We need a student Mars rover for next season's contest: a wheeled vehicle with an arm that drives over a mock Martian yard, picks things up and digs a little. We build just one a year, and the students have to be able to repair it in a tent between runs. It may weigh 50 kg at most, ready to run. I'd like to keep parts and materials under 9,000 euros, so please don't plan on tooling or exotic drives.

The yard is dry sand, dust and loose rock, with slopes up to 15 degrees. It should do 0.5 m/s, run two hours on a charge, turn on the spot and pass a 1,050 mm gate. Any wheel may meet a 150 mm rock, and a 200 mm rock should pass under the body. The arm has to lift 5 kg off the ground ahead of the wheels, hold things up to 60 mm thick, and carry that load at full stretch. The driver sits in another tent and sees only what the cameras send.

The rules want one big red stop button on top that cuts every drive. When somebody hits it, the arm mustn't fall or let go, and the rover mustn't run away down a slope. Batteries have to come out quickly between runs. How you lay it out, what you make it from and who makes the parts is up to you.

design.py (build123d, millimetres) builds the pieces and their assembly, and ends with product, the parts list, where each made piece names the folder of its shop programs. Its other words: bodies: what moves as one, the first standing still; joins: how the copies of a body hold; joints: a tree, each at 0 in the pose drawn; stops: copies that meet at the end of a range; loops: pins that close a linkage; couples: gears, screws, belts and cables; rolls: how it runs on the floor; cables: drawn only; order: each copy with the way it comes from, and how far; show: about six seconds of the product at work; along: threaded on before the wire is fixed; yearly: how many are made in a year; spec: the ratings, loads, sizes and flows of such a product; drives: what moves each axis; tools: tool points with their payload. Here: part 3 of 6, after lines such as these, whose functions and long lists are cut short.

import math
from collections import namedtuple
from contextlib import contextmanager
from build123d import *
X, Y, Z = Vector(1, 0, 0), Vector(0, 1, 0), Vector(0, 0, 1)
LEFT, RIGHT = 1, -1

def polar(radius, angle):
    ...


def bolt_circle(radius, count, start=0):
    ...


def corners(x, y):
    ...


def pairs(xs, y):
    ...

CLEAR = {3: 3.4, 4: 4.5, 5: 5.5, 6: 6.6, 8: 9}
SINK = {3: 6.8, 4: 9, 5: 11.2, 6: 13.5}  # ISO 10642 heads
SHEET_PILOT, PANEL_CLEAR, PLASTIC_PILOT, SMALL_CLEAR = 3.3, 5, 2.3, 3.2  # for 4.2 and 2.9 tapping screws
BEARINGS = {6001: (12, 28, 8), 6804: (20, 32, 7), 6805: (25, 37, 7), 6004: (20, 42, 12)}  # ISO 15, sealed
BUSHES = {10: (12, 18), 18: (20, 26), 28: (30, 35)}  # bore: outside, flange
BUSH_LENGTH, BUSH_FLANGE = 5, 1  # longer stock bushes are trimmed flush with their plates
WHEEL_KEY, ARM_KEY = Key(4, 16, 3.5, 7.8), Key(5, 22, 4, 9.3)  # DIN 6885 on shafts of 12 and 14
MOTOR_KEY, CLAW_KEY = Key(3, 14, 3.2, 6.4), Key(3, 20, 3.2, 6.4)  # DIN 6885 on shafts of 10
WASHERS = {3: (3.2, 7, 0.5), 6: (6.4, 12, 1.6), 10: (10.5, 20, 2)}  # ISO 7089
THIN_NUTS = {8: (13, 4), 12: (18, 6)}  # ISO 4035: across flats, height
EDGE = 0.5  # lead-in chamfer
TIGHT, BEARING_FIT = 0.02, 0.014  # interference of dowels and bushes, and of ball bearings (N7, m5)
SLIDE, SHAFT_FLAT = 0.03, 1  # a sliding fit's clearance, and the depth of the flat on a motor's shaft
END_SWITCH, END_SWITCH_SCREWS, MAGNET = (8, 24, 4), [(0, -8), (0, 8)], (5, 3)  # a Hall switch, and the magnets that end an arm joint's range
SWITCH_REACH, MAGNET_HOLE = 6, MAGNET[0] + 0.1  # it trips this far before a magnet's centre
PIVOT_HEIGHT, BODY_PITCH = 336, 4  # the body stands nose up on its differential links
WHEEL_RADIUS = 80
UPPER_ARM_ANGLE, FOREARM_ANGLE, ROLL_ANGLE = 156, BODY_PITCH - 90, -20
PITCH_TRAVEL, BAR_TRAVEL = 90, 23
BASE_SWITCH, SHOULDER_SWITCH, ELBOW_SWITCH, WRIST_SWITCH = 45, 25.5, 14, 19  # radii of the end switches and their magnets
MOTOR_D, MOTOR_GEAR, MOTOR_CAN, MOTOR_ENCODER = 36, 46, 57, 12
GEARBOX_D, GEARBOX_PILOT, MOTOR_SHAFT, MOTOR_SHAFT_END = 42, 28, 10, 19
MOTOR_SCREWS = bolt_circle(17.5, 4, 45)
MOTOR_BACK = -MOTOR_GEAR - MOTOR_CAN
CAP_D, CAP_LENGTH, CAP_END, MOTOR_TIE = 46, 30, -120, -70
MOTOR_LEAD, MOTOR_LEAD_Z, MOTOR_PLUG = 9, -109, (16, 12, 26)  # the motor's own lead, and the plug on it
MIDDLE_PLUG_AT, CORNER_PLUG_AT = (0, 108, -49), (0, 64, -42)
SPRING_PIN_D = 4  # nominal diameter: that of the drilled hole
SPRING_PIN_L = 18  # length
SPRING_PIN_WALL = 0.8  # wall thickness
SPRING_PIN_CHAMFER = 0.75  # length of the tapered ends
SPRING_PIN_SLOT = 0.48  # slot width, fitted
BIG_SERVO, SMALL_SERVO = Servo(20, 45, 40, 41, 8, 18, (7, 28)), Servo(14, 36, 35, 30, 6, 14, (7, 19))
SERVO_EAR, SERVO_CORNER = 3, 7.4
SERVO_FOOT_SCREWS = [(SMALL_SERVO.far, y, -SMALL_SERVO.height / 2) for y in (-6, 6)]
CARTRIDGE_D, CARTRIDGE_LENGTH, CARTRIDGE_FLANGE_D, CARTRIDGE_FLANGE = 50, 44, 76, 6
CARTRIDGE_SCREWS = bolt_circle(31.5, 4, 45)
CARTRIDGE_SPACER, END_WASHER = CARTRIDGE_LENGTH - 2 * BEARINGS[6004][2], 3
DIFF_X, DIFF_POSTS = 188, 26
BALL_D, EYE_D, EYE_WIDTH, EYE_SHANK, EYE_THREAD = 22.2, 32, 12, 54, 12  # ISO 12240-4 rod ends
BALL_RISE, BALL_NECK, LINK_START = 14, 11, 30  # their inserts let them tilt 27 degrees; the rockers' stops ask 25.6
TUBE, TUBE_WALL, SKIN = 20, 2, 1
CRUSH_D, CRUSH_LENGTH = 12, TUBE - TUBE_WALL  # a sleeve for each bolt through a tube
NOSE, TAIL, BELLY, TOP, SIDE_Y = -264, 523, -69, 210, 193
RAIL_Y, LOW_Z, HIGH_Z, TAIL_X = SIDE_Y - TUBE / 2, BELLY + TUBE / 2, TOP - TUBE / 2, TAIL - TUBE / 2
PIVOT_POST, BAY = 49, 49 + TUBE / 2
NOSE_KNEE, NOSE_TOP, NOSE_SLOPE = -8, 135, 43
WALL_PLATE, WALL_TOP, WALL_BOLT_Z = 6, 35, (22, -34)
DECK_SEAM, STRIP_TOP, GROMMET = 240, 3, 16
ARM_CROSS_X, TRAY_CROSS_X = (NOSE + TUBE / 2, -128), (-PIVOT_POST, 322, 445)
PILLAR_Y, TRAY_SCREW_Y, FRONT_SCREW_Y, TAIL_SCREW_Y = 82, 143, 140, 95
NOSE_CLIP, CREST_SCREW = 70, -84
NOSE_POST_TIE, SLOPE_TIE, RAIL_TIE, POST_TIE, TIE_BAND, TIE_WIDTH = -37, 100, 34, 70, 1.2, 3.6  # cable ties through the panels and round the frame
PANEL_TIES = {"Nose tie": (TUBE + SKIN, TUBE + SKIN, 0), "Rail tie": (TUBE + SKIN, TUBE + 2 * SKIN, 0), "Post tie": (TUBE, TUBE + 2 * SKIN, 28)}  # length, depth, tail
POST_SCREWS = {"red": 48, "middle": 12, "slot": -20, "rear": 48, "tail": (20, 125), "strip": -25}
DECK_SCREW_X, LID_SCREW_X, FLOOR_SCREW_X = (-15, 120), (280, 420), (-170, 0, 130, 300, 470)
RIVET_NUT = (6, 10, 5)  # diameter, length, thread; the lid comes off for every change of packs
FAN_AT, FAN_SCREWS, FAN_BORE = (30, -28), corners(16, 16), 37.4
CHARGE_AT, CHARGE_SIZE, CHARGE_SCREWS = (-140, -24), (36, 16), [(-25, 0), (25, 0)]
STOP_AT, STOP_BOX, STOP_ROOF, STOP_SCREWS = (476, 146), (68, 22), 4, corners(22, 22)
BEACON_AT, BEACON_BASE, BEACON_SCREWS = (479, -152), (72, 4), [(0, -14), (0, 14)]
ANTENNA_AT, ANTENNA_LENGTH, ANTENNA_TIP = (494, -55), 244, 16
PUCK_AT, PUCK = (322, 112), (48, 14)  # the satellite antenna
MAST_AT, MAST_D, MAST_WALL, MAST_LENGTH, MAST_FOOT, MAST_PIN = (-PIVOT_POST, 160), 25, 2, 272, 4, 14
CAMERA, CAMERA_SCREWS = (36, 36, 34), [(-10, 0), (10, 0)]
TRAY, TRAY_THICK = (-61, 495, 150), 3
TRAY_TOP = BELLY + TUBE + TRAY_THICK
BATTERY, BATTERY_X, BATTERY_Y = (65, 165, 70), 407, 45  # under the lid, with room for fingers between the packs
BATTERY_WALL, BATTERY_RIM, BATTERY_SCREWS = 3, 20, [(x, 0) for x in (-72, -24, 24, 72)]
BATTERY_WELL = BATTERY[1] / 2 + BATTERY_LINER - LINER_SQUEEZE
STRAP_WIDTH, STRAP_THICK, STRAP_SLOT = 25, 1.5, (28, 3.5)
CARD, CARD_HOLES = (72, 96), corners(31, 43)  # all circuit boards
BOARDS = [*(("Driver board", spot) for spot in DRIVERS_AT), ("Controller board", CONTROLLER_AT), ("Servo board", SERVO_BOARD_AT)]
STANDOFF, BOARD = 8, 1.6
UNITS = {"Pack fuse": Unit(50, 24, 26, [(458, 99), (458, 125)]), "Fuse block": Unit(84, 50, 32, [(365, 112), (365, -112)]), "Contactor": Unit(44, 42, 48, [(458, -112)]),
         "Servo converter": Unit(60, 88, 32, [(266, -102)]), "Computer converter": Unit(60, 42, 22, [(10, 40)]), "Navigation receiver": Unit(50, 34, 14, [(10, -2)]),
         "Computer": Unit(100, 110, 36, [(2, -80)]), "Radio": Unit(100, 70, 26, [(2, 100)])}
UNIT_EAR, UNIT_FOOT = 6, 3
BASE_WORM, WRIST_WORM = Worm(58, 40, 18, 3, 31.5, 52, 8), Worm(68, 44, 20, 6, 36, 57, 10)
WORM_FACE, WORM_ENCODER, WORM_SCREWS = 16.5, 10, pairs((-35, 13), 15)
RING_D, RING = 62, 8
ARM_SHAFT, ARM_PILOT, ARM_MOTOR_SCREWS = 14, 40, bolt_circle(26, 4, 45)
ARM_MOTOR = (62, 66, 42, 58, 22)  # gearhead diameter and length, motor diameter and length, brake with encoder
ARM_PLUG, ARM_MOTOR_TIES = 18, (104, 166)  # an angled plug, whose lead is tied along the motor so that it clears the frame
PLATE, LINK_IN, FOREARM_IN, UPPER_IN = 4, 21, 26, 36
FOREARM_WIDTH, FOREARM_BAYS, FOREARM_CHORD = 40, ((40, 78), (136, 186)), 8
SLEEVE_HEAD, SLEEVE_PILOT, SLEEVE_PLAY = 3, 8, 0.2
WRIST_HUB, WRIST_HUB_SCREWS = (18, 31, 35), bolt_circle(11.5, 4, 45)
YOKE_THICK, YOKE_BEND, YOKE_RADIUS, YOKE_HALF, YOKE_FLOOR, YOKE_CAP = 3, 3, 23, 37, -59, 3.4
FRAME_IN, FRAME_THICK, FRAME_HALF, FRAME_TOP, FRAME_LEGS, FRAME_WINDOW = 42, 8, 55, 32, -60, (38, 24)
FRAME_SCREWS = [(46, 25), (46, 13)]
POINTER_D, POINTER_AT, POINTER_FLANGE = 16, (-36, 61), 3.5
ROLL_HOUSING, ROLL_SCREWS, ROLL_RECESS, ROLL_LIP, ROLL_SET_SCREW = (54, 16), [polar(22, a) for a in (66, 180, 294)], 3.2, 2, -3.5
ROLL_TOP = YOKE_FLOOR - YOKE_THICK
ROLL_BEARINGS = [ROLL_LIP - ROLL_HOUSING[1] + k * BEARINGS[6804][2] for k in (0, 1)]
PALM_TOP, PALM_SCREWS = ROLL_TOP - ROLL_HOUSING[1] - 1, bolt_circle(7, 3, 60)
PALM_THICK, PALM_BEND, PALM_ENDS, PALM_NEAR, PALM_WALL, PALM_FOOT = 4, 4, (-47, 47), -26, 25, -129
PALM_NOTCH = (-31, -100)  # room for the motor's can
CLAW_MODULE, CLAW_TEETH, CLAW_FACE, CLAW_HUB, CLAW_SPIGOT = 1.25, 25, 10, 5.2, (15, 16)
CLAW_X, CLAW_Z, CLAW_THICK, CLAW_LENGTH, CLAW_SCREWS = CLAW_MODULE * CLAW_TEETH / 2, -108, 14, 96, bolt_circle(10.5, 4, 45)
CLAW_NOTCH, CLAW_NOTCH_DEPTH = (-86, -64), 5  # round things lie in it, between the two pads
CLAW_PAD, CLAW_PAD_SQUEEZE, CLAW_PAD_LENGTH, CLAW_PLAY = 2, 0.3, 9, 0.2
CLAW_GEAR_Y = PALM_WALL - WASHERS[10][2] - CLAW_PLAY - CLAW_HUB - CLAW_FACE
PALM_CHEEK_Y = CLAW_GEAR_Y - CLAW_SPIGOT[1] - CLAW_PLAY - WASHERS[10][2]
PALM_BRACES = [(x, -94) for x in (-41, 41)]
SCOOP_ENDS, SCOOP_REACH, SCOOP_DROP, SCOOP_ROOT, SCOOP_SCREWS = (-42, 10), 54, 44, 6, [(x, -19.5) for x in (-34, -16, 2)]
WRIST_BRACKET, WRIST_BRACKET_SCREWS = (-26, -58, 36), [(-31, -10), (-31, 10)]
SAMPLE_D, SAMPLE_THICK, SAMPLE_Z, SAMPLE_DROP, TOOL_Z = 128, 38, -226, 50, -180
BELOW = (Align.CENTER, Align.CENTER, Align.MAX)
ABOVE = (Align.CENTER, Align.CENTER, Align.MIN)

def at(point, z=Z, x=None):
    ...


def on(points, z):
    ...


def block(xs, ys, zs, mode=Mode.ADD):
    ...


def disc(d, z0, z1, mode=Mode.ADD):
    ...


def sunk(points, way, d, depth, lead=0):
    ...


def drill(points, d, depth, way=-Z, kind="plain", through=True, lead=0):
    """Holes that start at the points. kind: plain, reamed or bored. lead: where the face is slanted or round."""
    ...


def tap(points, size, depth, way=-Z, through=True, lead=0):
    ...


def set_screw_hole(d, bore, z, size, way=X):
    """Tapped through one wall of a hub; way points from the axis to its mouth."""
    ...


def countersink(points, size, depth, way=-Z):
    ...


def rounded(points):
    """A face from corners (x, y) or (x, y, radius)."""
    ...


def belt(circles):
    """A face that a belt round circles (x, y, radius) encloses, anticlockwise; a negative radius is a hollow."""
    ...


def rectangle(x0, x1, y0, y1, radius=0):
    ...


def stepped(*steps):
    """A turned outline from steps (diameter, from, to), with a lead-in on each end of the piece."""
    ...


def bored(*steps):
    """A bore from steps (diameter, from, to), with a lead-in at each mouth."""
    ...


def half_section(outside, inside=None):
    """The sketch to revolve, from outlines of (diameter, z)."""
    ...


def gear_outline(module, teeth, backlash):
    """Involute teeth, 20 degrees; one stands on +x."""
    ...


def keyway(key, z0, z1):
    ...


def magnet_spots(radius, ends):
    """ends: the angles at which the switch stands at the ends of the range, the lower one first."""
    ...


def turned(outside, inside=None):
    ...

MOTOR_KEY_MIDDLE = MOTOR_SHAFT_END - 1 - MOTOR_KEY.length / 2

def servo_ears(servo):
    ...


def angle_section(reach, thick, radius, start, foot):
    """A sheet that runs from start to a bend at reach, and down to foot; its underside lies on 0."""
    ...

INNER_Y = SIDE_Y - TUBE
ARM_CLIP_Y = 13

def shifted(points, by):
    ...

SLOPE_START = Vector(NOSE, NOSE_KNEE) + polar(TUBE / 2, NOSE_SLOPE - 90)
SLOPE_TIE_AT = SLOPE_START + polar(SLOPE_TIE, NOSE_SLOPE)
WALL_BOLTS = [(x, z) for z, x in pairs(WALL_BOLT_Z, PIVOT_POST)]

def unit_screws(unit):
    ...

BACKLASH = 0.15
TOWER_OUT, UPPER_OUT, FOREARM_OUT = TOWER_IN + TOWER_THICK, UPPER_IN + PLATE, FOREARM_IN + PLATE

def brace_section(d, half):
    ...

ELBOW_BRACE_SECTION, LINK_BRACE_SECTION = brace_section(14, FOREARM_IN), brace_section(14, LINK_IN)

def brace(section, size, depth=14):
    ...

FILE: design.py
def make_elbow_brace():
    return brace(ELBOW_BRACE_SECTION, 5)


def make_link_brace():
    return brace(LINK_BRACE_SECTION, 5)


def sleeve_section(inner, outer):
    """A pivot that is clamped to the plate whose outer face is at inner, and turns in the plate whose outer face is at outer."""
    neck = outer + BUSH_FLANGE + SLEEVE_PLAY
    top, mouth = neck + SLEEVE_HEAD, (SINK[5] - CLEAR[5]) / 2
    return (stepped((SLEEVE_PILOT, inner - 3, inner), (9.95, inner, neck), (18, neck, top)), [(CLEAR[5], inner - 3), (CLEAR[5], top - mouth), (SINK[5], top)])


ELBOW_SLEEVE_SECTION, LINK_SLEEVE_SECTION = sleeve_section(FOREARM_OUT, UPPER_OUT), sleeve_section(LINK_IN + PLATE, FOREARM_OUT)


def make_elbow_sleeve():
    return turned(*ELBOW_SLEEVE_SECTION)


def make_link_sleeve():
    return turned(*LINK_SLEEVE_SECTION)


# ================================================================ wrist
WRIST_PAD = FOREARM_IN - WORM_FACE
WRIST_HUB_SECTION = stepped((17.95, *WRIST_HUB[:2]), (29, *WRIST_HUB[1:])), bored((WRIST_WORM.shaft, WRIST_HUB[0], WRIST_HUB[2]))
YOKE_IN = WRIST_HUB[2]
WRIST_MAGNETS = [(x, YOKE_IN + YOKE_THICK, z) for x, z in magnet_spots(WRIST_SWITCH, (90 - PITCH_TRAVEL, 90 + PITCH_TRAVEL))]


def make_wrist_pad():
    with BuildPart() as pad:
        with BuildSketch():
            add(rectangle(WRIST_WORM.end - WRIST_WORM.length + 4, WRIST_WORM.end, -FOREARM_WIDTH / 2, FOREARM_WIDTH / 2, 5))
            Circle(12.5, mode=Mode.SUBTRACT)
        extrude(amount=WRIST_PAD)
        drill(on(WORM_SCREWS, WRIST_PAD), CLEAR[4], WRIST_PAD)
        drill(on(shifted(END_SWITCH_SCREWS, (-WRIST_SWITCH, 0)), WRIST_PAD), CLEAR[3], WRIST_PAD)  # room for the tips of the end switch's screws
    return pad.part


def make_wrist_hub():
    with BuildPart() as hub:
        revolve(half_section(*WRIST_HUB_SECTION), Axis.Z)
        tap(on(WRIST_HUB_SCREWS, YOKE_IN), 3, YOKE_IN - WRIST_HUB[1])
        keyway(MOTOR_KEY, WRIST_HUB[0], YOKE_IN)
    return hub.part


def yoke_cheek(foot):
    """Seen from the side, down to foot."""
    r = YOKE_RADIUS
    return [(YOKE_HALF, foot), (YOKE_HALF, -r, 3), (r, -r, 3), (r, r, r), (-r, r, r), (-r, -r, 3), (-YOKE_HALF, -r, 3), (-YOKE_HALF, foot)]


def make_yoke():
    t, r, y = YOKE_THICK, YOKE_BEND, YOKE_IN
    half = [(y, YOKE_FLOOR, r), (y, YOKE_RADIUS + 1), (y + t, YOKE_RADIUS + 1), (y + t, ROLL_TOP, r + t)]
    with BuildPart() as yoke:
        extrude(Plane.YZ * rounded(half + [(-p[0], *p[1:]) for p in half[::-1]]), YOKE_HALF, both=True)
        extrude(Plane.XZ * rounded(yoke_cheek(ROLL_TOP - 1)), y + t + 1, both=True, mode=Mode.INTERSECT)
        for way in (1, -1):
            drill([(x, way * (y + t), z) for x, z in WRIST_HUB_SCREWS], CLEAR[3], t, Y * -way)
        drill(WRIST_MAGNETS, MAGNET_HOLE, t, -Y)
        drill([(0, 0, YOKE_FLOOR)], 26, t)
        tap(on(servo_ears(SMALL_SERVO) + ROLL_SCREWS, YOKE_FLOOR), 3, t)
        drill(on(WRIST_BRACKET_SCREWS, YOKE_FLOOR), SMALL_CLEAR, t)
    return yoke.part


def make_yoke_cap():
    r = YOKE_RADIUS
    with BuildPart() as cap:
        extrude(rounded([(r, -r, 2), (r, r, r), (-r, r, r), (-r, -r, 2)]), YOKE_CAP)
        drill(on(WRIST_HUB_SCREWS, YOKE_CAP), CLEAR[3], YOKE_CAP)
    return cap.part


FRAME_OUT = FRAME_IN + FRAME_THICK
FRAME_BOLTS = [(y, -x) for x, y in WORM_SCREWS[:2]]


def make_wrist_frame():
    (half, top), ledge = FRAME_WINDOW, FRAME_BOLTS[0][1] + 6
    leg = [(half, top, 16), (half, FRAME_LEGS, 2), (FRAME_HALF, FRAME_LEGS, 12), (FRAME_HALF, FRAME_TOP, 2)]
    with BuildPart() as frame:
        extrude(Plane.XY.offset(FRAME_IN) * rounded(leg + [(-p[0], *p[1:]) for p in leg[::-1]]), FRAME_THICK)
        block((-FOREARM_WIDTH / 2, FOREARM_WIDTH / 2), (top + 1, ledge), (FOREARM_OUT, FRAME_OUT))
        drill(on(FRAME_BOLTS, FRAME_OUT), CLEAR[4], FRAME_OUT - FOREARM_OUT)
        drill([(way * x, y, FRAME_OUT) for x, y in FRAME_SCREWS for way in (-1, 1)], PLASTIC_PILOT, FRAME_THICK)
    return frame.part


POINTER_TOP = FRAME_TOP + 25


def make_pointer_holder():
    x, y = POINTER_AT
    with BuildPart() as holder:
        block((-FRAME_SCREWS[0][0] - 5, x + 4), (FRAME_OUT, FRAME_OUT + POINTER_FLANGE), (FRAME_SCREWS[1][1] - 5, POINTER_TOP))
        block((x - (POINTER_D + 5) / 2, x + 4), (FRAME_OUT, y), (FRAME_TOP, POINTER_TOP))
        with Locations((x, y, 0)):
            disc(POINTER_D + 5, FRAME_TOP, POINTER_TOP)
            disc(POINTER_D + 0.3, 0, POINTER_TOP, Mode.SUBTRACT)
        drill([(-x, FRAME_OUT + POINTER_FLANGE, z) for x, z in FRAME_SCREWS], SMALL_CLEAR, POINTER_FLANGE, -Y)
    return holder.part


WRIST_CAMERA_Z = YOKE_FLOOR + 9
WRIST_CAMERA_HOLES = [(WRIST_BRACKET[1] + 4, y, WRIST_CAMERA_Z + 9) for y, _ in CAMERA_SCREWS]


def make_wrist_camera_bracket():
    near, far, width = WRIST_BRACKET
    with BuildPart() as bracket:
        block((near, far), (-width / 2, width / 2), (YOKE_FLOOR, YOKE_FLOOR + 10))
        block((far + 4, far), (-width / 2, width / 2), (YOKE_FLOOR, YOKE_FLOOR + 28))
        drill(on(WRIST_BRACKET_SCREWS, YOKE_FLOOR), PLASTIC_PILOT, 10, Z)
        drill(WRIST_CAMERA_HOLES, CLEAR[3], 4, -X)
    return bracket.part


ROLL_SEAT = BEARINGS[6804][1] - BEARING_FIT
ROLL_HOUSING_SECTION = (stepped((ROLL_HOUSING[0], -ROLL_HOUSING[1], 0)),
                        [(28.5 + 2 * EDGE, -ROLL_HOUSING[1]), (28.5, EDGE - ROLL_HOUSING[1]), (28.5, ROLL_BEARINGS[0]), (ROLL_SEAT, ROLL_BEARINGS[0]),
                         (ROLL_SEAT, -1 - EDGE), (ROLL_SEAT + 2 * EDGE, -1), (39, -1), (39, 0)])  # the recess clears the servo's screws
ROLL_HUB_SECTION = stepped((20, PALM_TOP - ROLL_TOP, 0), (23.5, 0, 1.2)), bored((SMALL_SERVO.shaft, PALM_TOP - ROLL_TOP, 1.2))
ROLL_SPACER = ROLL_TOP + ROLL_BEARINGS[0] - PALM_TOP
ROLL_SPACER_SECTION = [(24, 0), (24, ROLL_SPACER)], [(20.2, 0), (20.2, ROLL_SPACER)]


def make_roll_spacer():
    return turned(*ROLL_SPACER_SECTION)


def make_roll_housing():
    with BuildPart() as housing:
        revolve(half_section(*ROLL_HOUSING_SECTION), Axis.Z)
        drill(on(ROLL_SCREWS, -ROLL_HOUSING[1]), CLEAR[3], ROLL_HOUSING[1], Z)
        drill(on(ROLL_SCREWS, -ROLL_HOUSING[1]), 6.5, ROLL_RECESS, Z, through=False)
    return housing.part


ROLL_SET_WAY = Y.rotate(Axis.Z, -ROLL_ANGLE)


def make_roll_hub():
    with BuildPart() as hub:
        revolve(half_section(*ROLL_HUB_SECTION), Axis.Z)
        tap(on(PALM_SCREWS, PALM_TOP - ROLL_TOP), 3, 7, Z, through=False)
        set_screw_hole(20, SMALL_SERVO.shaft, ROLL_SET_SCREW, 4, ROLL_SET_WAY)
    return hub.part


# ================================================================ gripper
PALM_UNDER = PALM_TOP - PALM_THICK
PALM_BACK = PALM_WALL + PALM_THICK
GRIPPER_MOTOR_SCREWS = shifted(WORM_SCREWS, (CLAW_X, CLAW_Z))


def across(points, y):
    return [(x, y, z) for x, z in points]


def make_palm():
    with BuildPart() as palm:
        section = angle_section(PALM_WALL, PALM_THICK, PALM_BEND, PALM_NEAR, PALM_FOOT - PALM_UNDER)
        extrude(Pos(PALM_ENDS[0], 0, PALM_UNDER) * (Plane.YZ * section), PALM_ENDS[1] - PALM_ENDS[0])
        block((PALM_ENDS[0], PALM_NOTCH[0]), (PALM_WALL, PALM_BACK), (PALM_FOOT, PALM_NOTCH[1]), Mode.SUBTRACT)
        drill(on(PALM_SCREWS, PALM_TOP), CLEAR[3], PALM_THICK)
        tap(on(SCOOP_SCREWS, PALM_TOP), 3, PALM_THICK)
        drill(across(GRIPPER_MOTOR_SCREWS, PALM_BACK), CLEAR[4], PALM_THICK, -Y)
        drill([(CLAW_X, PALM_BACK, CLAW_Z)], 15.5, PALM_THICK, -Y)  # takes the gearbox's boss
        countersink([(-CLAW_X, PALM_BACK, CLAW_Z)], 5, PALM_THICK, -Y)
        countersink(across(PALM_BRACES, PALM_BACK), 4, PALM_THICK, -Y)
    return palm.part


def make_palm_cheek():
    """It carries the outer ends of both claws' axles; y is up."""
    (left, top), (right, _) = PALM_BRACES
    with BuildPart() as cheek:
        extrude(belt([(left, top, 4.5), (-CLAW_X, CLAW_Z, 11), (CLAW_X, CLAW_Z, 11), (right, top, 4.5)]), PLATE)
        drill([(CLAW_X, CLAW_Z, PLATE)], BUSHES[10][0] - TIGHT, PLATE, kind="reamed")
        countersink([(-CLAW_X, CLAW_Z, PLATE)], 5, PLATE)
        drill(on(PALM_BRACES, PLATE), CLEAR[4], PLATE)
    return cheek.part


PALM_BRACE_SECTION, CLAW_PIN_SECTION = (brace_section(d, (PALM_WALL - PALM_CHEEK_Y) / 2) for d in (8, WRIST_WORM.shaft - 0.05))


def make_palm_brace():
    return brace(PALM_BRACE_SECTION, 4, 10)


def make_claw_pin():
    return brace(CLAW_PIN_SECTION, 5, 13)


CLAW_TIP_D, CLAW_GEAR_ENDS = CLAW_MODULE * (CLAW_TEETH + 2), (-CLAW_SPIGOT[1], CLAW_FACE + CLAW_HUB)
CLAW_GEAR_SECTION = stepped((CLAW_SPIGOT[0], CLAW_GEAR_ENDS[0], 0), (CLAW_TIP_D, 0, CLAW_FACE), (17, CLAW_FACE, CLAW_GEAR_ENDS[1])), bored((WRIST_WORM.shaft, *CLAW_GEAR_ENDS))


def make_claw_gear():
    with BuildPart() as gear:
        revolve(half_section(*CLAW_GEAR_SECTION), Axis.Z)
        extrude(gear_outline(CLAW_MODULE, CLAW_TEETH, BACKLASH), CLAW_SPIGOT[1] + 1, both=True, mode=Mode.INTERSECT)
        keyway(CLAW_KEY, *CLAW_GEAR_ENDS)
        tap(on(CLAW_SCREWS, 0), 3, CLAW_FACE, Z)
    return gear.part


CLAW_GRIP = SAMPLE_THICK / 2 + CLAW_PAD - CLAW_PAD_SQUEEZE - CLAW_X
CLAW_PADS = CLAW_NOTCH[0] - CLAW_PAD_LENGTH / 2, CLAW_NOTCH[1] + CLAW_PAD_LENGTH / 2


def make_claw_pad():
    with BuildPart() as pad:
        with BuildSketch():
            RectangleRounded(CLAW_PAD_LENGTH, CLAW_THICK, 2)
        extrude(amount=CLAW_PAD)
    return pad.part


def make_claw():
    """Origin on its pivot; x points away from the other claw."""
    low, high = CLAW_NOTCH
    jaw = [(CLAW_GRIP, -54, 4), (CLAW_GRIP, high), (CLAW_GRIP + CLAW_NOTCH_DEPTH, (low + high) / 2, 3), (CLAW_GRIP, low), (CLAW_GRIP, -CLAW_LENGTH - 3, 0.8)]
    outline = [(-14, 14, 13), (-14, -10, 6), (-1, -20, 4), (-4, -30, 1), (10, -36, 6), *jaw, (22, -72, 60), (28, -36, 40), (26, -8, 10), (12, 14, 12)]
    with BuildPart() as claw:
        extrude(rounded(outline), CLAW_THICK / 2, both=True)
        drill([(0, 0, CLAW_THICK / 2)], CLAW_SPIGOT[0] + 0.2, CLAW_THICK)
        drill(on(CLAW_SCREWS, CLAW_THICK / 2), CLEAR[3], CLAW_THICK)
        drill([(15, -27, CLAW_THICK / 2)], 5, CLAW_THICK)
    return claw.part


def make_scoop():
    root, lip = (PALM_NEAR, PALM_UNDER), (PALM_NEAR - SCOOP_REACH, PALM_UNDER - SCOOP_DROP)
    blade = [(root[0] + 16, root[1]), root, (*lip, 1), (lip[0] + 2, lip[1] - 2.4, 1), (root[0] + 2.5, root[1] - SCOOP_ROOT), (root[0] + 16, root[1] - SCOOP_ROOT)]
    with BuildPart() as scoop:
        extrude(Plane.YZ.offset(SCOOP_ENDS[0]) * rounded(blade), SCOOP_ENDS[1] - SCOOP_ENDS[0])
        extrude(Plane.YZ.offset(SCOOP_ENDS[1]) * rounded([root, (lip[0] + 3, lip[1] + 1), (lip[0] + 3, lip[1] - 0.5), (root[0] - 4, lip[1] + 6, 3), (root[0] + 2, root[1])]), -3)  # side lip
        drill(on(SCOOP_SCREWS, PALM_UNDER), CLEAR[3], SCOOP_ROOT)
    return scoop.part


SAMPLE_SECTION = ([(SAMPLE_D - 4, -SAMPLE_THICK / 2), (SAMPLE_D, 2 - SAMPLE_THICK / 2), (SAMPLE_D, SAMPLE_THICK / 2 - 2), (SAMPLE_D - 4, SAMPLE_THICK / 2)],)


def make_sample():
    return turned(*SAMPLE_SECTION)


# ================================================================ standard parts
CAP_HEADS = {3: (5.5, 2.5), 4: (7, 3), 5: (8.5, 4), 6: (10, 5), 8: (13, 6)}  # head, key
BUTTON_HEADS = {3: (5.7, 1.65, 2), 4: (7.6, 2.2, 2.5), 5: (9.5, 2.75, 3), 6: (10.5, 3.3, 4), 8: (14, 4.4, 5)}  # head, height, key
NUTS = {3: (5.5, 2.4, 4), 4: (7, 3.2, 5), 5: (8, 4.7, 6.2), 6: (10, 5.2, 7)}  # across flats, thread, over the insert


def hexagon(flats, z0, z1, mode=Mode.ADD):
    extrude(Plane.XY.offset(z0) * rounded(bolt_circle(flats / math.sqrt(3), 6)), z1 - z0, mode=mode)


def screw(size, length, head, key, depth):
    """head: its outline (diameter, z) from the shank up."""
    with BuildPart() as fastener:
        revolve(half_section([(0.77 * size, -length), (size, 0.12 * size - length), *head]), Axis.Z)
        hexagon(key, head[-1][1] - depth, head[-1][1], Mode.SUBTRACT)
    return fastener.part


def make_cap_screw(size, length):
    d, key = CAP_HEADS[size]
    return screw(size, length, [(size, 0), (d, 0), (d, 0.9 * size), (0.9 * d, size)], key, 0.55 * size)


def make_button_screw(size, length):
    d, height, key = BUTTON_HEADS[size]
    return screw(size, length, [(size, 0), (d, 0), (d, 0.15 * height), (0.9 * d, 0.45 * height), (0.5 * d, height)], key, 0.6 * height)


def make_countersunk_screw(size, length):
    return screw(size, length, [(size, -0.62 * size), (2.24 * size, 0)], BUTTON_HEADS[size][2], 0.44 * size)


def make_set_screw(size, length):
    return screw(size, length, [(size, 0)], size / 2, 0.4 * length)


def make_tapping_screw(size, length):
    d, height = 1.9 * size, 0.83 * size
    with BuildPart() as fastener:
        revolve(half_section([(0.2 * size, -length), (size, 0.8 * size - length), (size, 0), (d, 0), (d, 0.58 * height), (0.65 * d, height)]), Axis.Z)
        for angle in (0, 90):
            with Locations(Location((0, 0, height), (0, 0, angle))):
                Box(size, 0.22 * size, height, mode=Mode.SUBTRACT)
    return fastener.part


def make_lock_nut(size):
    flats, thread, height = NUTS[size]
    with BuildPart() as nut:
        hexagon(flats, 0, thread)
        disc(0.93 * flats, thread, height)
        disc(size, 0, height, Mode.SUBTRACT)
    return nut.part


def plain_nut(size, flats, height):
    with BuildPart() as nut:
        hexagon(flats, 0, height)
        disc(size, 0, height, Mode.SUBTRACT)
    return nut.part

def make_thin_nut(size):
    return plain_nut(size, *THIN_NUTS[size])


def make_washer(size):
    bore, d, thick = WASHERS[size]
    return turned([(d, 0), (d, thick)], [(bore, 0), (bore, thick)])


def make_rivet_nut():
    d, length, thread = RIVET_NUT
    return turned([(d - 0.6, -length), (d, 0.3 - length), (d, 0)], [(4, -length), (4, thread - length), (4.7, thread - length), (4.7, 0)])


def make_magnet():
    return turned([(MAGNET[0], 0), MAGNET])


def make_spring_pin_pin():
    with BuildPart() as pin:
        with Locations((0, 0, -SPRING_PIN_L / 2)):
            Cylinder(SPRING_PIN_D / 2, SPRING_PIN_L)
            chamfer(pin.edges().filter_by(GeomType.CIRCLE), SPRING_PIN_CHAMFER, 0.5 * SPRING_PIN_WALL)
            Cylinder(SPRING_PIN_D / 2 - SPRING_PIN_WALL, SPRING_PIN_L, mode=Mode.SUBTRACT)
        with Locations((0, -SPRING_PIN_D / 2, -SPRING_PIN_L / 2)):
            Box(SPRING_PIN_SLOT, SPRING_PIN_D, SPRING_PIN_L, mode=Mode.SUBTRACT)
    return pin.part


def make_axle_washer():
    return turned([(15, 0), (15, 1)], [(5.3, 0), (5.3, 1)])


def make_dowel(d, length):
    return turned([(0.8 * d, 0), (d, 0.1 * d), (d, length - 0.1 * d), (0.8 * d, length)])


def make_key(size):
    with BuildPart() as key:
        with BuildSketch():
            SlotOverall(size.length, size.width)
        extrude(amount=size.width)
    return key.part


def make_standoff():
    with BuildPart() as standoff:
        hexagon(5.5, 0, STANDOFF)
        disc(3, -6, 0)
        disc(3, 2, STANDOFF, Mode.SUBTRACT)
    return standoff.part


def make_inner_ring(number):
    bore, outside, width = BEARINGS[number]
    d = bore + 0.32 * (outside - bore)
    return turned([(d, 0), (d, width)], [(bore, 0), (bore, width)])


def make_outer_ring(number):
    bore, outside, width = BEARINGS[number]
    lip, seal = bore + 0.32 * (outside - bore) + 0.1, outside - 0.28 * (outside - bore)
    return turned([(outside, 0), (outside, width)], [(seal, 0), (seal, 0.3), (lip, 0.3), (lip, width - 0.3), (seal, width - 0.3), (seal, width)])


def make_bush(bore):
    (outside, flange), end = BUSHES[bore], BUSH_FLANGE - BUSH_LENGTH
    return turned([(outside - 0.6, end), (outside, end + 0.5), (outside, 0), (flange, 0), (flange, BUSH_FLANGE)], [(bore, end), (bore, BUSH_FLANGE)])


def make_rod_end_eye():
    """The ball's centre is the origin; the shank points along x."""
    with BuildPart() as eye:
        Cylinder(EYE_D / 2, EYE_WIDTH)
        chamfer(eye.edges().filter_by(GeomType.CIRCLE), 1.5)
        with Locations(at((0, 0, 0), X)):
            Cylinder(EYE_THREAD / 2, EYE_SHANK, align=ABOVE)
        Sphere(BALL_D / 2 + 0.05, mode=Mode.SUBTRACT)
    return eye.part


def make_rod_end_ball():
    with BuildPart() as ball:
        Sphere(BALL_D / 2)
        disc(BALL_NECK, -BALL_RISE, BALL_RISE)  # the two inserts
        disc(8.1, -BALL_RISE, BALL_RISE, Mode.SUBTRACT)
    return ball.part


TIE_LOOM = 9


def tie_rise(d):
    return (d + TIE_LOOM) / 2 + 1.5


def make_cable_tie(d):
    """Round a tube, motor or truss chord of that diameter, and the loom that lies on it."""
    loop = lambda more: belt([(0, 0, d / 2 + more), (tie_rise(d), 0, TIE_LOOM / 2 + 1.5 + more)])
    with BuildPart() as tie:
        extrude(loop(TIE_BAND), TIE_WIDTH / 2, both=True)
        block((d / 2 + TIE_LOOM + 3.5, d / 2 + TIE_LOOM + 8), (-3, 3), (-3, 3))
        extrude(loop(0), 4, both=True, mode=Mode.SUBTRACT)
    return tie.part


def make_panel_tie(name):
    """Round a frame tube and the panels on its +y and +x sides; the tube's middle is the origin."""
    length, depth, tail = PANEL_TIES[name]
    near = -TUBE / 2
    loop = lambda more: rectangle(near - more, near + length + more, near - more, near + depth + more, more)
    with BuildPart() as tie:
        extrude(loop(TIE_BAND), TIE_WIDTH / 2, both=True)
        block((near + length - 5, near + length), (near + depth, near + depth + 4.5), (-3, 3))
        block((near + length - 1, near + length + tail), (near + depth + 2, near + depth + 2 + TIE_BAND), (-TIE_WIDTH / 2, TIE_WIDTH / 2))
        extrude(loop(0), 4, both=True, mode=Mode.SUBTRACT)
    return tie.part


def make_battery_strap():
    """Round a pack and the tray under it."""
    half = BATTERY[0] / 2
    loop = lambda more: rounded([(way * (half + more), z, radius + more) for way, z, radius in
                                 ((-1, -TRAY_THICK - more, 1), (1, -TRAY_THICK - more, 1), (1, BATTERY[2] + more, 4), (-1, BATTERY[2] + more, 4))])
    with BuildPart() as strap:
        extrude(Plane.XZ * loop(STRAP_THICK), STRAP_WIDTH / 2, both=True)
        extrude(Plane.XZ * loop(0), STRAP_WIDTH, both=True, mode=Mode.SUBTRACT)
    return strap.part


CLIP_WIDTH, CLIP_BAND, CLIP_BEND, CLIP_LEGS = 10, 1.2, 1, 2.6


def clip_cable(d):
    """Where the cable lies, from the screw."""
    return Vector(-d / 2 - 8, 0, d / 2 + CLIP_BAND)


def make_cable_clip(d):
    """A P-clip, drawn shut. The cable runs along y, and the screw stands at +x."""
    loop, bend, screw = (d + CLIP_BAND) / 2, CLIP_BEND + CLIP_BAND / 2, -clip_cable(d).X
    centre, upper, end = loop + CLIP_BAND / 2, CLIP_LEGS - CLIP_BAND / 2, screw + CLIP_WIDTH / 2
    fall = math.degrees(math.asin((centre - upper - bend) / (loop + bend)))
    knee = polar(loop + bend, fall)[0]
    with BuildPart() as clip:
        with BuildLine(Plane.XZ) as path:
            Line((end, CLIP_BAND / 2), (0, CLIP_BAND / 2))
            CenterArc((0, centre), loop, -90, -270 - fall)
            CenterArc((knee, upper + bend), bend, 180 - fall, 90 + fall)
            Line((knee, upper), (end, upper))
        with BuildSketch(Plane((end, 0, CLIP_BAND / 2), x_dir=Y, z_dir=-X)):
            Rectangle(CLIP_WIDTH, CLIP_BAND)
        sweep(path=path.line)
        with Locations((screw, 0)):
            Cylinder(2.2, 10, mode=Mode.SUBTRACT)
        fillet(clip.edges().filter_by(Axis.Z).group_by(Axis.X)[-1], 4)
    return clip.part


# ================================================================ motors and servos (shafts along +z, flats and keys toward +x)
COLLAR_RISE, WHEEL_COLLAR, WORM_COLLAR = 4, (-6, -3), (-4, 4)


def collar_room(d, collar):
    disc(d + COLLAR_RISE + 0.2, collar[0] - SLIDE, collar[1] + SLIDE, Mode.SUBTRACT)


def flatted_shaft(d, z0, z1, flats):
    with BuildPart() as shaft:
        revolve(half_section(stepped((d - SLIDE, z0, z1))), Axis.Z)
        for ends in flats:
            block((d / 2 - SHAFT_FLAT, d), (-d, d), ends, Mode.SUBTRACT)
    return shaft.part


def keyed_shaft(d, z0, z1, key, middles, mode=Mode.ADD, collar=None):
    """With its keys in it, or only their seats. collar: where the gearbox holds it endwise."""
    with BuildPart() as shaft:
        revolve(half_section(stepped((d - SLIDE, z0, z1))), Axis.Z)
        if collar:
            disc(d + COLLAR_RISE, *collar)
        with BuildSketch(Plane((key.seat, 0, 0), x_dir=Z, z_dir=X)):
            with Locations(*[(z, 0) for z in middles]):
                SlotOverall(key.length, key.width)
        extrude(amount=key.width, mode=mode)
    return shaft.part


def make_wheel_gearbox():
    with BuildPart() as gearbox:
        revolve(half_section(stepped((GEARBOX_D, -MOTOR_GEAR, 0), (GEARBOX_PILOT, 0, 2))), Axis.Z)
        sunk(on(MOTOR_SCREWS, 0), -Z, 4, 10)
        disc(MOTOR_SHAFT + 0.2, -7, 3, Mode.SUBTRACT)
        collar_room(MOTOR_SHAFT, WHEEL_COLLAR)
    return gearbox.part


def make_wheel_motor(brake=0):
    """brake: the length of the spring brake between its can and its encoder."""
    with BuildPart() as motor:
        revolve(half_section(stepped((MOTOR_D - 0.2, MOTOR_BACK - MOTOR_ENCODER - brake, -MOTOR_GEAR))), Axis.Z)
        with Locations(at((0, 0, MOTOR_LEAD_Z - brake), Y)):
            disc(MOTOR_LEAD + 1, 0, CAP_D / 2)  # the sleeve of its lead
    return motor.part


def make_wheel_motor_shaft():
    return keyed_shaft(MOTOR_SHAFT, -7, MOTOR_SHAFT_END, MOTOR_KEY, [MOTOR_KEY_MIDDLE], collar=WHEEL_COLLAR)


def make_motor_plug():
    """Plug and socket, mated, with their latch."""
    width, thick, length = MOTOR_PLUG
    with BuildPart() as plug:
        extrude(rectangle(-width / 2, width / 2, -thick / 2, thick / 2, 1.5), length / 2)
        extrude(rectangle(1 - width / 2, width / 2 - 1, 1 - thick / 2, thick / 2 - 1, 1), -length / 2)
        block((-2.5, 2.5), (0, thick / 2 + 2), (-7, 5))
    return plug.part


def servo_case(servo, feet=()):
    with BuildPart() as case:
        extrude(rectangle(-servo.near, servo.far, -servo.width / 2, servo.width / 2, 2), -servo.height)
        chamfer(case.edges().group_by(Axis.Z)[0], 1)
        with Locations(*on(servo_ears(servo), -SERVO_EAR)):
            Box(SERVO_CORNER, SERVO_CORNER, servo.height, align=BELOW, mode=Mode.SUBTRACT)
        disc(servo.shaft + 6, 0, 1.5)
        disc(servo.shaft + 0.1, -8, 2, Mode.SUBTRACT)
        sunk(on(servo_ears(servo), 0), -Z, SMALL_CLEAR, SERVO_EAR)
        for z in servo.sockets:  # keyed bus sockets
            block((-servo.near, 4 - servo.near), (-6, 6), (-z - 5, 5 - z), Mode.SUBTRACT)
        if feet:
            sunk(feet, -X, 3, 6)
    return case.part


def make_big_servo():
    return servo_case(BIG_SERVO)


def make_small_servo():
    return servo_case(SMALL_SERVO, SERVO_FOOT_SCREWS)


def make_servo_shaft(servo):
    with BuildPart() as shaft:
        add(flatted_shaft(servo.shaft, -8, servo.reach, [(2.5, servo.reach)]))
        sunk([(0, 0, servo.reach)], -Z, 3, 7)
    return shaft.part


WORM_THREAD = 10


def worm_tail(worm):
    return worm.end - worm.length - worm.can_length - WORM_ENCODER


def make_worm_gear_motor(worm):
    """The middle of the gearbox lies on z = 0, and the motor with its encoder toward -x."""
    with BuildPart() as unit:
        extrude(rectangle(worm.end - worm.length, worm.end, -worm.width / 2, worm.width / 2, worm.corner), WORM_FACE, both=True)
        with Locations(at((worm.end - worm.length, 0, 0), -X)):
            disc(worm.can, 0, worm.can_length)
            disc(worm.can - 5, worm.can_length, worm.can_length + WORM_ENCODER)
        disc(worm.shaft + 5, -WORM_FACE - 1, WORM_FACE + 1)
        disc(worm.shaft + 0.1, -WORM_FACE - 1, WORM_FACE + 1, Mode.SUBTRACT)
        collar_room(worm.shaft, WORM_COLLAR)
        for way in (1, -1):
            sunk(on(WORM_SCREWS, way * WORM_FACE), Z * -way, 4, WORM_THREAD)
    return unit.part


def make_base_motor_shaft():
    return flatted_shaft(BASE_WORM.shaft, -WORM_FACE, WORM_FACE + 15, [(WORM_FACE + 2.5, WORM_FACE + 15)])


def make_wrist_motor_shaft():
    end = YOKE_IN - 1
    return keyed_shaft(WRIST_WORM.shaft, -end, end, MOTOR_KEY, [way * (end - 1 - MOTOR_KEY.length / 2) for way in (-1, 1)], collar=WORM_COLLAR)


GRIPPER_MOTOR_Y = PALM_BACK + WORM_FACE


def make_gripper_motor_shaft():
    return keyed_shaft(WRIST_WORM.shaft, -WORM_FACE, GRIPPER_MOTOR_Y - PALM_CHEEK_Y + BUSH_LENGTH, CLAW_KEY, [GRIPPER_MOTOR_Y - CLAW_GEAR_Y], Mode.SUBTRACT, WORM_COLLAR)


def make_arm_gearhead():
    d, length = ARM_MOTOR[:2]
    with BuildPart() as gearhead:
        revolve(half_section([(d - 14, -length), (d, 10 - length), (d, 0), (ARM_PILOT - SLIDE, 0), (ARM_PILOT - SLIDE, 3)]), Axis.Z)
        sunk(on(ARM_MOTOR_SCREWS, 0), -Z, 5, 12)
        disc(ARM_SHAFT + 0.1, -12, 3, Mode.SUBTRACT)
    return gearhead.part


ARM_MOTOR_END = -sum(ARM_MOTOR[1::2]) - ARM_MOTOR[4]


def make_arm_motor():
    _, gear, d, can, _ = ARM_MOTOR
    with BuildPart() as motor:
        revolve(half_section(stepped((d - 2, ARM_MOTOR_END, -gear - can), (d, -gear - can, -gear))), Axis.Z)
        block((0, tie_rise(d) + 5), (-7, 7), (ARM_MOTOR_END + 2, ARM_MOTOR_END + 2 + ARM_PLUG))
    return motor.part


def make_arm_motor_shaft():
    end = TOWER_OUT + RING - UPPER_OUT - 0.5
    return keyed_shaft(ARM_SHAFT, -12, end, ARM_KEY, [end - 1 - ARM_KEY.length / 2])


# ================================================================ electrics
def make_battery():
    with BuildPart() as pack:
        Box(*BATTERY, align=ABOVE)
        fillet(pack.edges().filter_by(Axis.Y), 4)
        block((-10, 10), (-BATTERY[1] / 2, -BATTERY[1] / 2 + 20), (BATTERY[2], BATTERY[2] + 9))  # XT90 plug
    return pack.part


def make_unit(name):
    """A cased unit with two feet, and its terminals or sockets on top."""
    unit = UNITS[name]
    x, y = unit.length / 2, unit.width / 2
    with BuildPart() as case:
        extrude(rectangle(-x, x, -y, y, 3), unit.height - 6)
        extrude(rectangle(-x - 2 * UNIT_EAR, x + 2 * UNIT_EAR, -8, 8, 4), UNIT_FOOT)
        with Locations((0, 0, unit.height - 6)):
            with GridLocations(0, 5, 1, int(unit.width / 5) - 1):
                Box(unit.length - 26, 2, 3, align=ABOVE)
            with GridLocations(unit.length - 12, 0, 2, 1):
                Box(9, unit.width - 10, 6, align=ABOVE)
        sunk(on(unit_screws(unit), UNIT_FOOT), -Z, CLEAR[3], UNIT_FOOT)
    return case.part


def make_camera():
    """Stands on z = 0 and looks along x."""
    length, width, height = CAMERA
    with BuildPart() as camera:
        Box(length, width, height, align=ABOVE)
        fillet(camera.edges().filter_by(Axis.X), 3)
        with Locations(at((length / 2, 0, height / 2), X)):
            disc(18, 0, 10)
            disc(12, 8, 10, Mode.SUBTRACT)
        sunk(on(CAMERA_SCREWS + [(y, x) for x, y in CAMERA_SCREWS], 0), Z, 3, 6)
    return camera.part


def make_grommet():
    """For a hole in the skin, which lies on z = 0 and below."""
    lip = GROMMET + 5
    return turned([(GROMMET - 2, -SKIN - 3), (GROMMET + 2, -SKIN), (GROMMET, -SKIN), (GROMMET, 0), (lip, 0), (lip - 1, 2)], [(GROMMET - 6, -SKIN - 3), (GROMMET - 6, 2)])


def make_end_switch():
    """It senses at its middle; its lead leaves toward +y."""
    with BuildPart() as switch:
        with BuildSketch():
            RectangleRounded(*END_SWITCH[:2], 1)
        extrude(amount=END_SWITCH[2])
        countersink(on(END_SWITCH_SCREWS, END_SWITCH[2]), 3, END_SWITCH[2])
    return switch.part


def make_pointer():
    return turned(stepped((POINTER_D, 0, 58)))


def make_stop_body():
    return turned([(22, -13), (22, 0), (29.5, 0), (29.5, 10), (27.5, 11)], [(0, -13), (0, 5), (18.3, 5), (18.3, 11)])


def make_stop_head():
    with BuildPart() as head:
        disc(40, 20, 39)
        fillet(head.edges().group_by(Axis.Z)[-1], 9.5)
        disc(18, 5, 21)
    return head.part


def make_stop_nut():
    return turned([(29, -STOP_ROOF - 6), (29, -STOP_ROOF)], [(22, -STOP_ROOF - 6), (22, -STOP_ROOF)])


def make_stop_contacts():
    with BuildPart() as contacts:
        block((-14.75, 14.75), (-14.75, 14.75), (-19, -13))
        block((-10, 10), (-19, 19), (-47, -19))
    return contacts.part


def make_isolator():
    """Its shoulder lies behind the panel, on z = 0."""
    return turned([(34, -34), (38, -30), (38, 0), (16, 0), (16, 12)], [(0, -34), (0, 2), (9, 2), (9, 12)])


def make_isolator_nut():
    return plain_nut(16, 21, 4)


def make_isolator_key():
    with BuildPart() as key:
        disc(9, 2, 14)
        disc(15, 13, 27)
        block((-3, 3), (-20, 0), (17, 27))
    return key.part


def make_beacon_foot():
    with BuildPart() as foot:
        disc(52, 0, 14)
        sunk(on(BEACON_SCREWS, 0), Z, 4, 8)
    return foot.part


def make_beacon_lens():
    with BuildPart() as lens:
        disc(50, 14, 42)
        fillet(lens.edges().group_by(Axis.Z)[-1], 14)
    return lens.part


def make_antenna():
    return turned([(8, -12), (8, 0), (16, 0), (16, 30), (14, 34), (14, ANTENNA_LENGTH - ANTENNA_TIP), (15, ANTENNA_LENGTH - ANTENNA_TIP), (15, ANTENNA_LENGTH - 2), (12, ANTENNA_LENGTH)])


def make_satellite_antenna():
    d, height = PUCK
    with BuildPart() as puck:
        disc(d, 0, height)
        fillet(puck.edges().group_by(Axis.Z)[-1], 6)
        disc(8, -12, 0)
    return puck.part


def make_fan():
    with BuildPart() as fan:
        with BuildSketch():
            RectangleRounded(40, 40, 3)
            Circle(FAN_BORE / 2, mode=Mode.SUBTRACT)
            with Locations(*FAN_SCREWS):
                Circle(1.7, mode=Mode.SUBTRACT)
        extrude(amount=10)
        disc(21, 0, 10)
        for angle in range(0, 360, 45):
            with Locations(Rot(0, 0, angle) * Location((14.3, 0, 5), (40, 0, 0))):
                Box(9.4, 10, 1)
    return fan.part


def make_charge_socket():
    length, height = CHARGE_SIZE
    with BuildPart() as plug:
        extrude(rectangle(-31, 31, -12, 12, 3), 3)
        block((-length / 2, length / 2), (-height / 2, height / 2), (-16, 18))
        block((3 - length / 2, length / 2 - 3), (3 - height / 2, height / 2 - 3), (6, 18), Mode.SUBTRACT)
        sunk(on(CHARGE_SCREWS, 3), -Z, CLEAR[3], 3)
    return plug.part


# ================================================================ the build sheet: where each copy goes, and in which order
# Every screw that goes into metal, set screws too, is put in with medium thread locker. The legs cure on a flat table, with their axles set parallel.
Frame = namedtuple("Frame", "place body")
places, bodies, standard_parts = {}, {"body": []}, {}
joins, joints, stops, loops, couples, drives, wheels, order = [], [], [], [], [], [], [], []
benches, late_ties, late_plugs = [order], [], []  # the looms are plugged in and tied when all else stands
HOME, UNDER = Location(), at((0, 0, 0), -Z, X)


def within(frame, place=HOME, body=None):
    return Frame(frame.place * place, body or frame.body)


def point_of(frame, point=(0, 0, 0)):
    return [round(v, 3) for v in (frame.place * Pos(Vector(point))).position]


def way_of(frame, way):
    return [round(v, 5) + 0 for v in (frame.place * Pos(way)).position - frame.place.position]


def copy(frame, piece, place=HOME):
    places.setdefault(piece, []).append(frame.place * place)
    name = f"{piece}-{len(places[piece])}"
    bodies.setdefault(frame.body, []).append(name)
    return name


def step(frame, names, come=None, travel=0):
    """come: the way that the copies come from, or a list of moves from their place outward."""
    if isinstance(come, list):
        benches[-1].append({"put": names, "path": [way_of(frame, move) for move in come]})
    else:
        benches[-1].append({"put": names} | ({"from": way_of(frame, come), "travel": travel} if travel else {}))
    return names


def put(frame, piece, place=HOME, come=None, travel=0):
    return step(frame, [copy(frame, piece, place)], come, travel)[0]


@contextmanager
def group(name, frame, come, travel=0):
    benches.append([])
    yield
    steps = benches.pop()
    benches[-1].append({"group": name, "steps": steps})
    step(frame, ["@" + name], come, travel)


SCREWS = {"Cap": "ISO4762", "Button": "ISO7380", "Countersunk": "ISO10642", "Set": "ISO4026", "Tapping": "TAPPING"}


def way_in(come, travel, beyond):
    return ([come * travel, *beyond],) if beyond else (come, travel)


def screws(frame, kind, size, length, points, way, beyond=()):
    """Their heads bear at the points, and they are driven along way."""
    size_name = f"{'' if kind == 'Tapping' else 'M'}{size}x{length}"
    standard_parts[piece := f"{kind} screw {size_name}"] = f"{SCREWS[kind]} {size_name}"
    return step(frame, [copy(frame, piece, at(p, -way)) for p in points], *way_in(-way, length + 12, beyond))


def bolts(frame, kind, size, length, points, way, grip, beyond=(), sleeved=False):
    screws(frame, kind, size, length, points, way)
    if sleeved:
        step(frame, [copy(frame, "Crush sleeve", at(Vector(p) + way * grip, -way)) for p in points], *way_in(way, length - grip + CRUSH_LENGTH + 2, beyond))
        washers(frame, size, [Vector(p) + way * grip for p in points], way, length - grip + 4, beyond)
        grip += WASHERS[size][2]
    standard_parts[piece := f"Lock nut M{size}"] = f"ISO10511 M{size}"
    step(frame, [copy(frame, piece, at(Vector(p) + way * grip, way)) for p in points], *way_in(way, length - grip + 4, beyond))


def washers(frame, size, points, way, travel, beyond=()):
    standard_parts[piece := f"Washer M{size}"] = f"ISO7089 M{size}"
    step(frame, [copy(frame, piece, at(p, way)) for p in points], *way_in(way, travel, beyond))


def end_switch(frame, place):
    put(within(frame, place), "End switch", HOME, Z, 10)
    screws(within(frame, place), "Countersunk", 3, 8, on(END_SWITCH_SCREWS, END_SWITCH[2]), -Z)


def magnets(frame, points, way, host):
    """Flush in their holes, the first with its north pole out and the second with its south pole."""
    joins.extend([magnet, host, "glue"] for magnet in step(frame, [copy(frame, "Magnet", at(p, way)) for p in points], -way, 8))


def clip(frame, d, place, *screw):
    put(within(frame, place), f"Cable clip {d}", Pos(clip_cable(d).X, 0, 0), Z, 10)
    screws(within(frame, place), *screw, [(0, 0, CLIP_LEGS)], -Z)


def tie(frame, kind, place, piece):
    """kind: a piece, or the diameter of what it goes round. place: its z runs along that, and its x toward the loom."""
    band = copy(frame, kind if isinstance(kind, str) else f"Cable tie {kind}", place)
    benches[-1].append({"put": [band], "in_place": "tied"})
    joins.append([band, piece, "tie"])


def bearing(frame, number, z, come, inner_body, housing):
    """The outer ring is pressed into the housing; gives the inner ring."""
    rings = [f"Bearing {number} {ring} ring" for ring in ("outer", "inner")]
    standard_parts.update(dict.fromkeys(rings, f"BEARING {number}"))
    outer, inner = step(frame, [copy(frame, rings[0], Pos(0, 0, z)), copy(within(frame, body=inner_body), rings[1], Pos(0, 0, z))], come, 30)
    joins.append([outer, housing, "press"])
    return inner


def hinge(name, frame, moves, travel=None, **words):
    """About the frame's z axis."""
    limits = {"range": list(travel) if isinstance(travel, tuple) else [-travel, travel]} if travel else {}
    joints.append({"name": name, "type": "hinge", "on": frame.body, "moves": moves, "at": point_of(frame), "axis": way_of(frame, Z)} | limits | words)


def drive(joint, by, rated, peak, speed, **words):
    drives.append({"joint": joint, "by": list(by), "rated": rated, "peak": peak, "speed": speed} | words)


def servo(frame, name, place, output, flat, travel):
    """frame: the case's body. output: the shaft's body."""
    shaft = at(place.position, Plane(place).z_dir, flat)
    return step(frame, [copy(frame, name, place), copy(within(frame, body=output), name + " shaft", shaft)], -Plane(place).z_dir, travel)


WORLD = Frame(HOME, "body")
BODY = within(WORLD, Pos(0, 0, PIVOT_HEIGHT) * Rot(0, BODY_PITCH, 0))
SIDES = {"left": LEFT, "right": RIGHT}
CAPS = {"left front": "Green", "right front": "Green", "left middle": "Red", "right middle": "Blue", "left rear": "Blue", "right rear": "Green"}


# ---------------------------------------------------------------- frame
def hold_panels(side, *tubes):
    spots = [("Nose tie", (NOSE + TUBE / 2, NOSE_POST_TIE), 180), ("Nose tie", tuple(SLOPE_TIE_AT)[:2], NOSE_SLOPE + 90), ("Rail tie", (RAIL_TIE, HIGH_Z), 90), ("Post tie", (-PIVOT_POST, POST_TIE), 180)]
    for (name, (x, z), angle), tube in zip(spots, tubes):
        way = X.rotate(Axis.Y, -angle)
        late_ties.append((BODY, name, at((x, -side * RAIL_Y, z), way.cross(Y * -side), way), tube))


def weld_frame():
    """TIG welded in a jig; the beads are dressed flush where panels lie."""
    tube = lambda name, point, z, x, come=Z: put(BODY, name, at(point, z, x), come, 40)
    low = [("Arm cross", x) for x in ARM_CROSS_X] + [("Tray cross", x) for x in TRAY_CROSS_X] + [("Tail cross", TAIL_X)]
    high = [("Mast cross", MAST_AT[0]), ("Deck cross", DIFF_X - DIFF_POSTS), ("Deck cross", DIFF_X + DIFF_POSTS), ("Tail cross", TAIL_X)]
    uprights = [("Pivot post", -PIVOT_POST), ("Pivot post", PIVOT_POST), ("Slot post", DIFF_X - DIFF_POSTS), ("Slot post", DIFF_X + DIFF_POSTS), ("Tail post", TAIL_X)]
    slope, bottom, top = Vector(X).rotate(Axis.Y, -NOSE_SLOPE), [], []
    bottom.append(put(BODY, "Bottom rail", at((0, -RAIL_Y, LOW_Z), X, Z)))
    rungs = [tube(name, (x, 0, LOW_Z), Y, Z) for name, x in low]
    bottom.append(tube("Bottom rail", (0, RAIL_Y, LOW_Z), X, Z))
    slots = {}
    for rail, y, side in zip(bottom, (-RAIL_Y, RAIL_Y), (LEFT, RIGHT)):
        posts = [tube(name, (x, y, 0), Z, X * -side) for name, x in uprights]
        slots[side] = posts[2:4]
        top.append(tube("Top rail", (0, y, HIGH_Z), X, Z))
        nose = [rail, tube("Nose post", (NOSE + TUBE / 2, y, 0), Z, X), tube("Nose slope", (SLOPE_START.X, y, SLOPE_START.Y), slope, Y.cross(slope)),
                tube("Nose crest", (0, y, NOSE_TOP - TUBE / 2), X, -Z), posts[0]]
        hold_panels(side, nose[1], nose[2], top[-1], posts[0])
        joins.extend([a, b, "weld"] for a, b in [*((end, p) for p in posts for end in (rail, top[-1])), *zip(nose, nose[1:])])
    roof = [tube(name, (x, 0, HIGH_Z), Y, Z) for name, x in high]
    joins.extend([rail, rung, "weld"] for rails, crosses in ((bottom, rungs), (top, roof)) for rail in rails for rung in crosses)
    for rail, y in zip(top, (-RAIL_Y, RAIL_Y)):
        joins.extend([put(BODY, "Rivet nut", Pos(x, y, TOP), Z, 15), rail, "crimp"] for x in LID_SCREW_X)
    return slots


ARM_CLIP = at((MAST_AT[0], ARM_CLIP_Y, TOP - TUBE), -Z, Y)


def nose_clip(side):
    x, z, _ = SLOPE_START + polar(NOSE_CLIP, NOSE_SLOPE)
    return at((x, -side * INNER_Y, z), Y * side, Z)


def post_clip(side):
    return at((-PIVOT_POST, -side * INNER_Y, POST_SCREWS["red"]), Y * side, Z)


def fit_cable_holders(slots):
    for side, posts in slots.items():
        grommet = put(BODY, "Loom grommet", at((DIFF_X, -side * INNER_Y, 0), Y * side, X * -side), Y * side, 10)
        joins.extend([grommet, post, "glue"] for post in posts)
    for d, place in [(12, ARM_CLIP), *((10, nose_clip(side)) for side in slots), *((7, post_clip(side)) for side in slots)]:
        clip(BODY, d, place, "Tapping", 4.2, 9.5)


def cartridge(frame, moves, come):
    """z = 0 is the far face of the plate that it is screwed to."""
    with group(f"{moves} cartridge", frame, come, 60):
        housing = put(frame, "Cartridge")
        bearing(frame, 6004, -CARTRIDGE_LENGTH, -Z, moves, housing)
        put(within(frame, body=moves), "Cartridge spacer", Pos(0, 0, BEARINGS[6004][2] - CARTRIDGE_LENGTH), Z, 40)
        bearing(frame, 6004, -BEARINGS[6004][2], Z, moves, housing)
    screws(frame, "Cap", 5, 12, on(CARTRIDGE_SCREWS, -WALL_PLATE - CARTRIDGE_FLANGE), Z)


def end_washer(frame):
    put(frame, "End washer", Pos(0, 0, -CARTRIDGE_LENGTH - END_WASHER), -Z, 10)
    screws(frame, "Button", 8, 16, [(0, 0, -CARTRIDGE_LENGTH - END_WASHER)], Z)


def wall(side):
    return within(BODY, at((0, -side * (SIDE_Y + WALL_PLATE), 0), Y * -side, X * side))


def fit_wall_plate(name, side):
    frame = wall(side)
    with group(f"{name} wall", frame, Z, 60):
        plate = put(frame, "Wall plate", Pos(0, 0, -WALL_PLATE))
        cartridge(frame, f"{name} rocker", -Z)
    bolts(frame, "Countersunk", 6, 40, on(WALL_BOLTS, 0), -Z, WALL_PLATE + TUBE, beyond=[Z * -40, X * side * 25, Y * 300], sleeved=True)
    return plate


# ---------------------------------------------------------------- equipment
PACKS = within(BODY, Pos(BATTERY_X, 0, TRAY_TOP))
PACK_PLACES = [Pos(0, y, 0) * Rot(0, 0, 90) for y in (-BATTERY_Y, BATTERY_Y)]


def fit_tray():
    tray = within(BODY, Pos(0, 0, TRAY_TOP))
    with group("tray", tray, [Z * 60, X * 640]):
        put(tray, "Tray", Pos(0, 0, -TRAY_THICK))
        with group("battery frame", PACKS, Z, 30):
            well = put(PACKS, "Battery frame")
            for x, y in corners(BATTERY_WELL, BATTERY_Y):
                inward = X * -math.copysign(1, x)
                joins.append([put(PACKS, "Battery liner", at((x, y, BATTERY_RIM / 2), inward, Y), inward, 30), well, "glue"])
        screws(PACKS, "Button", 3, 6, on(BATTERY_SCREWS, UNIT_FOOT), -Z)
        for name, spot in BOARDS:
            step(tray, [copy(tray, "Standoff", Pos(*p)) for p in shifted(CARD_HOLES, spot)], Z, 12)
            put(tray, name, Pos(*spot, STANDOFF), Z, 20)
            screws(tray, "Button", 3, 6, on(shifted(CARD_HOLES, spot), STANDOFF + BOARD), -Z)
        for name, unit in UNITS.items():
            for spot in unit.spots:
                put(tray, name, Pos(*spot), Z, 60)
                washers(tray, 3, on(shifted(unit_screws(unit), spot), UNIT_FOOT), Z, 10)  # they keep the screws' tips off the crosses under the tray
                screws(tray, "Button", 3, 6, on(shifted(unit_screws(unit), spot), UNIT_FOOT + WASHERS[3][2]), -Z)
    screws(tray, "Tapping", 4.2, 9.5, on(pairs(TRAY_CROSS_X, TRAY_SCREW_Y), 0), -Z)


def fit_batteries():
    """Last but for the lid, straight down through its opening."""
    for place in PACK_PLACES:
        tie(PACKS, "Battery strap", place, put(PACKS, "Battery", place, Z, 280))


# ---------------------------------------------------------------- wheels and legs
def wheel_frame(x, out, side, body):
    return Frame(at((x, -side * out, WHEEL_RADIUS), Y * -side, X * side), body)


def motor_plug(name):
    """In the wheel's frame: over the knuckle, or inboard of the fork."""
    return at(MIDDLE_PLUG_AT if "middle" in name else CORNER_PLUG_AT, Y, -X)
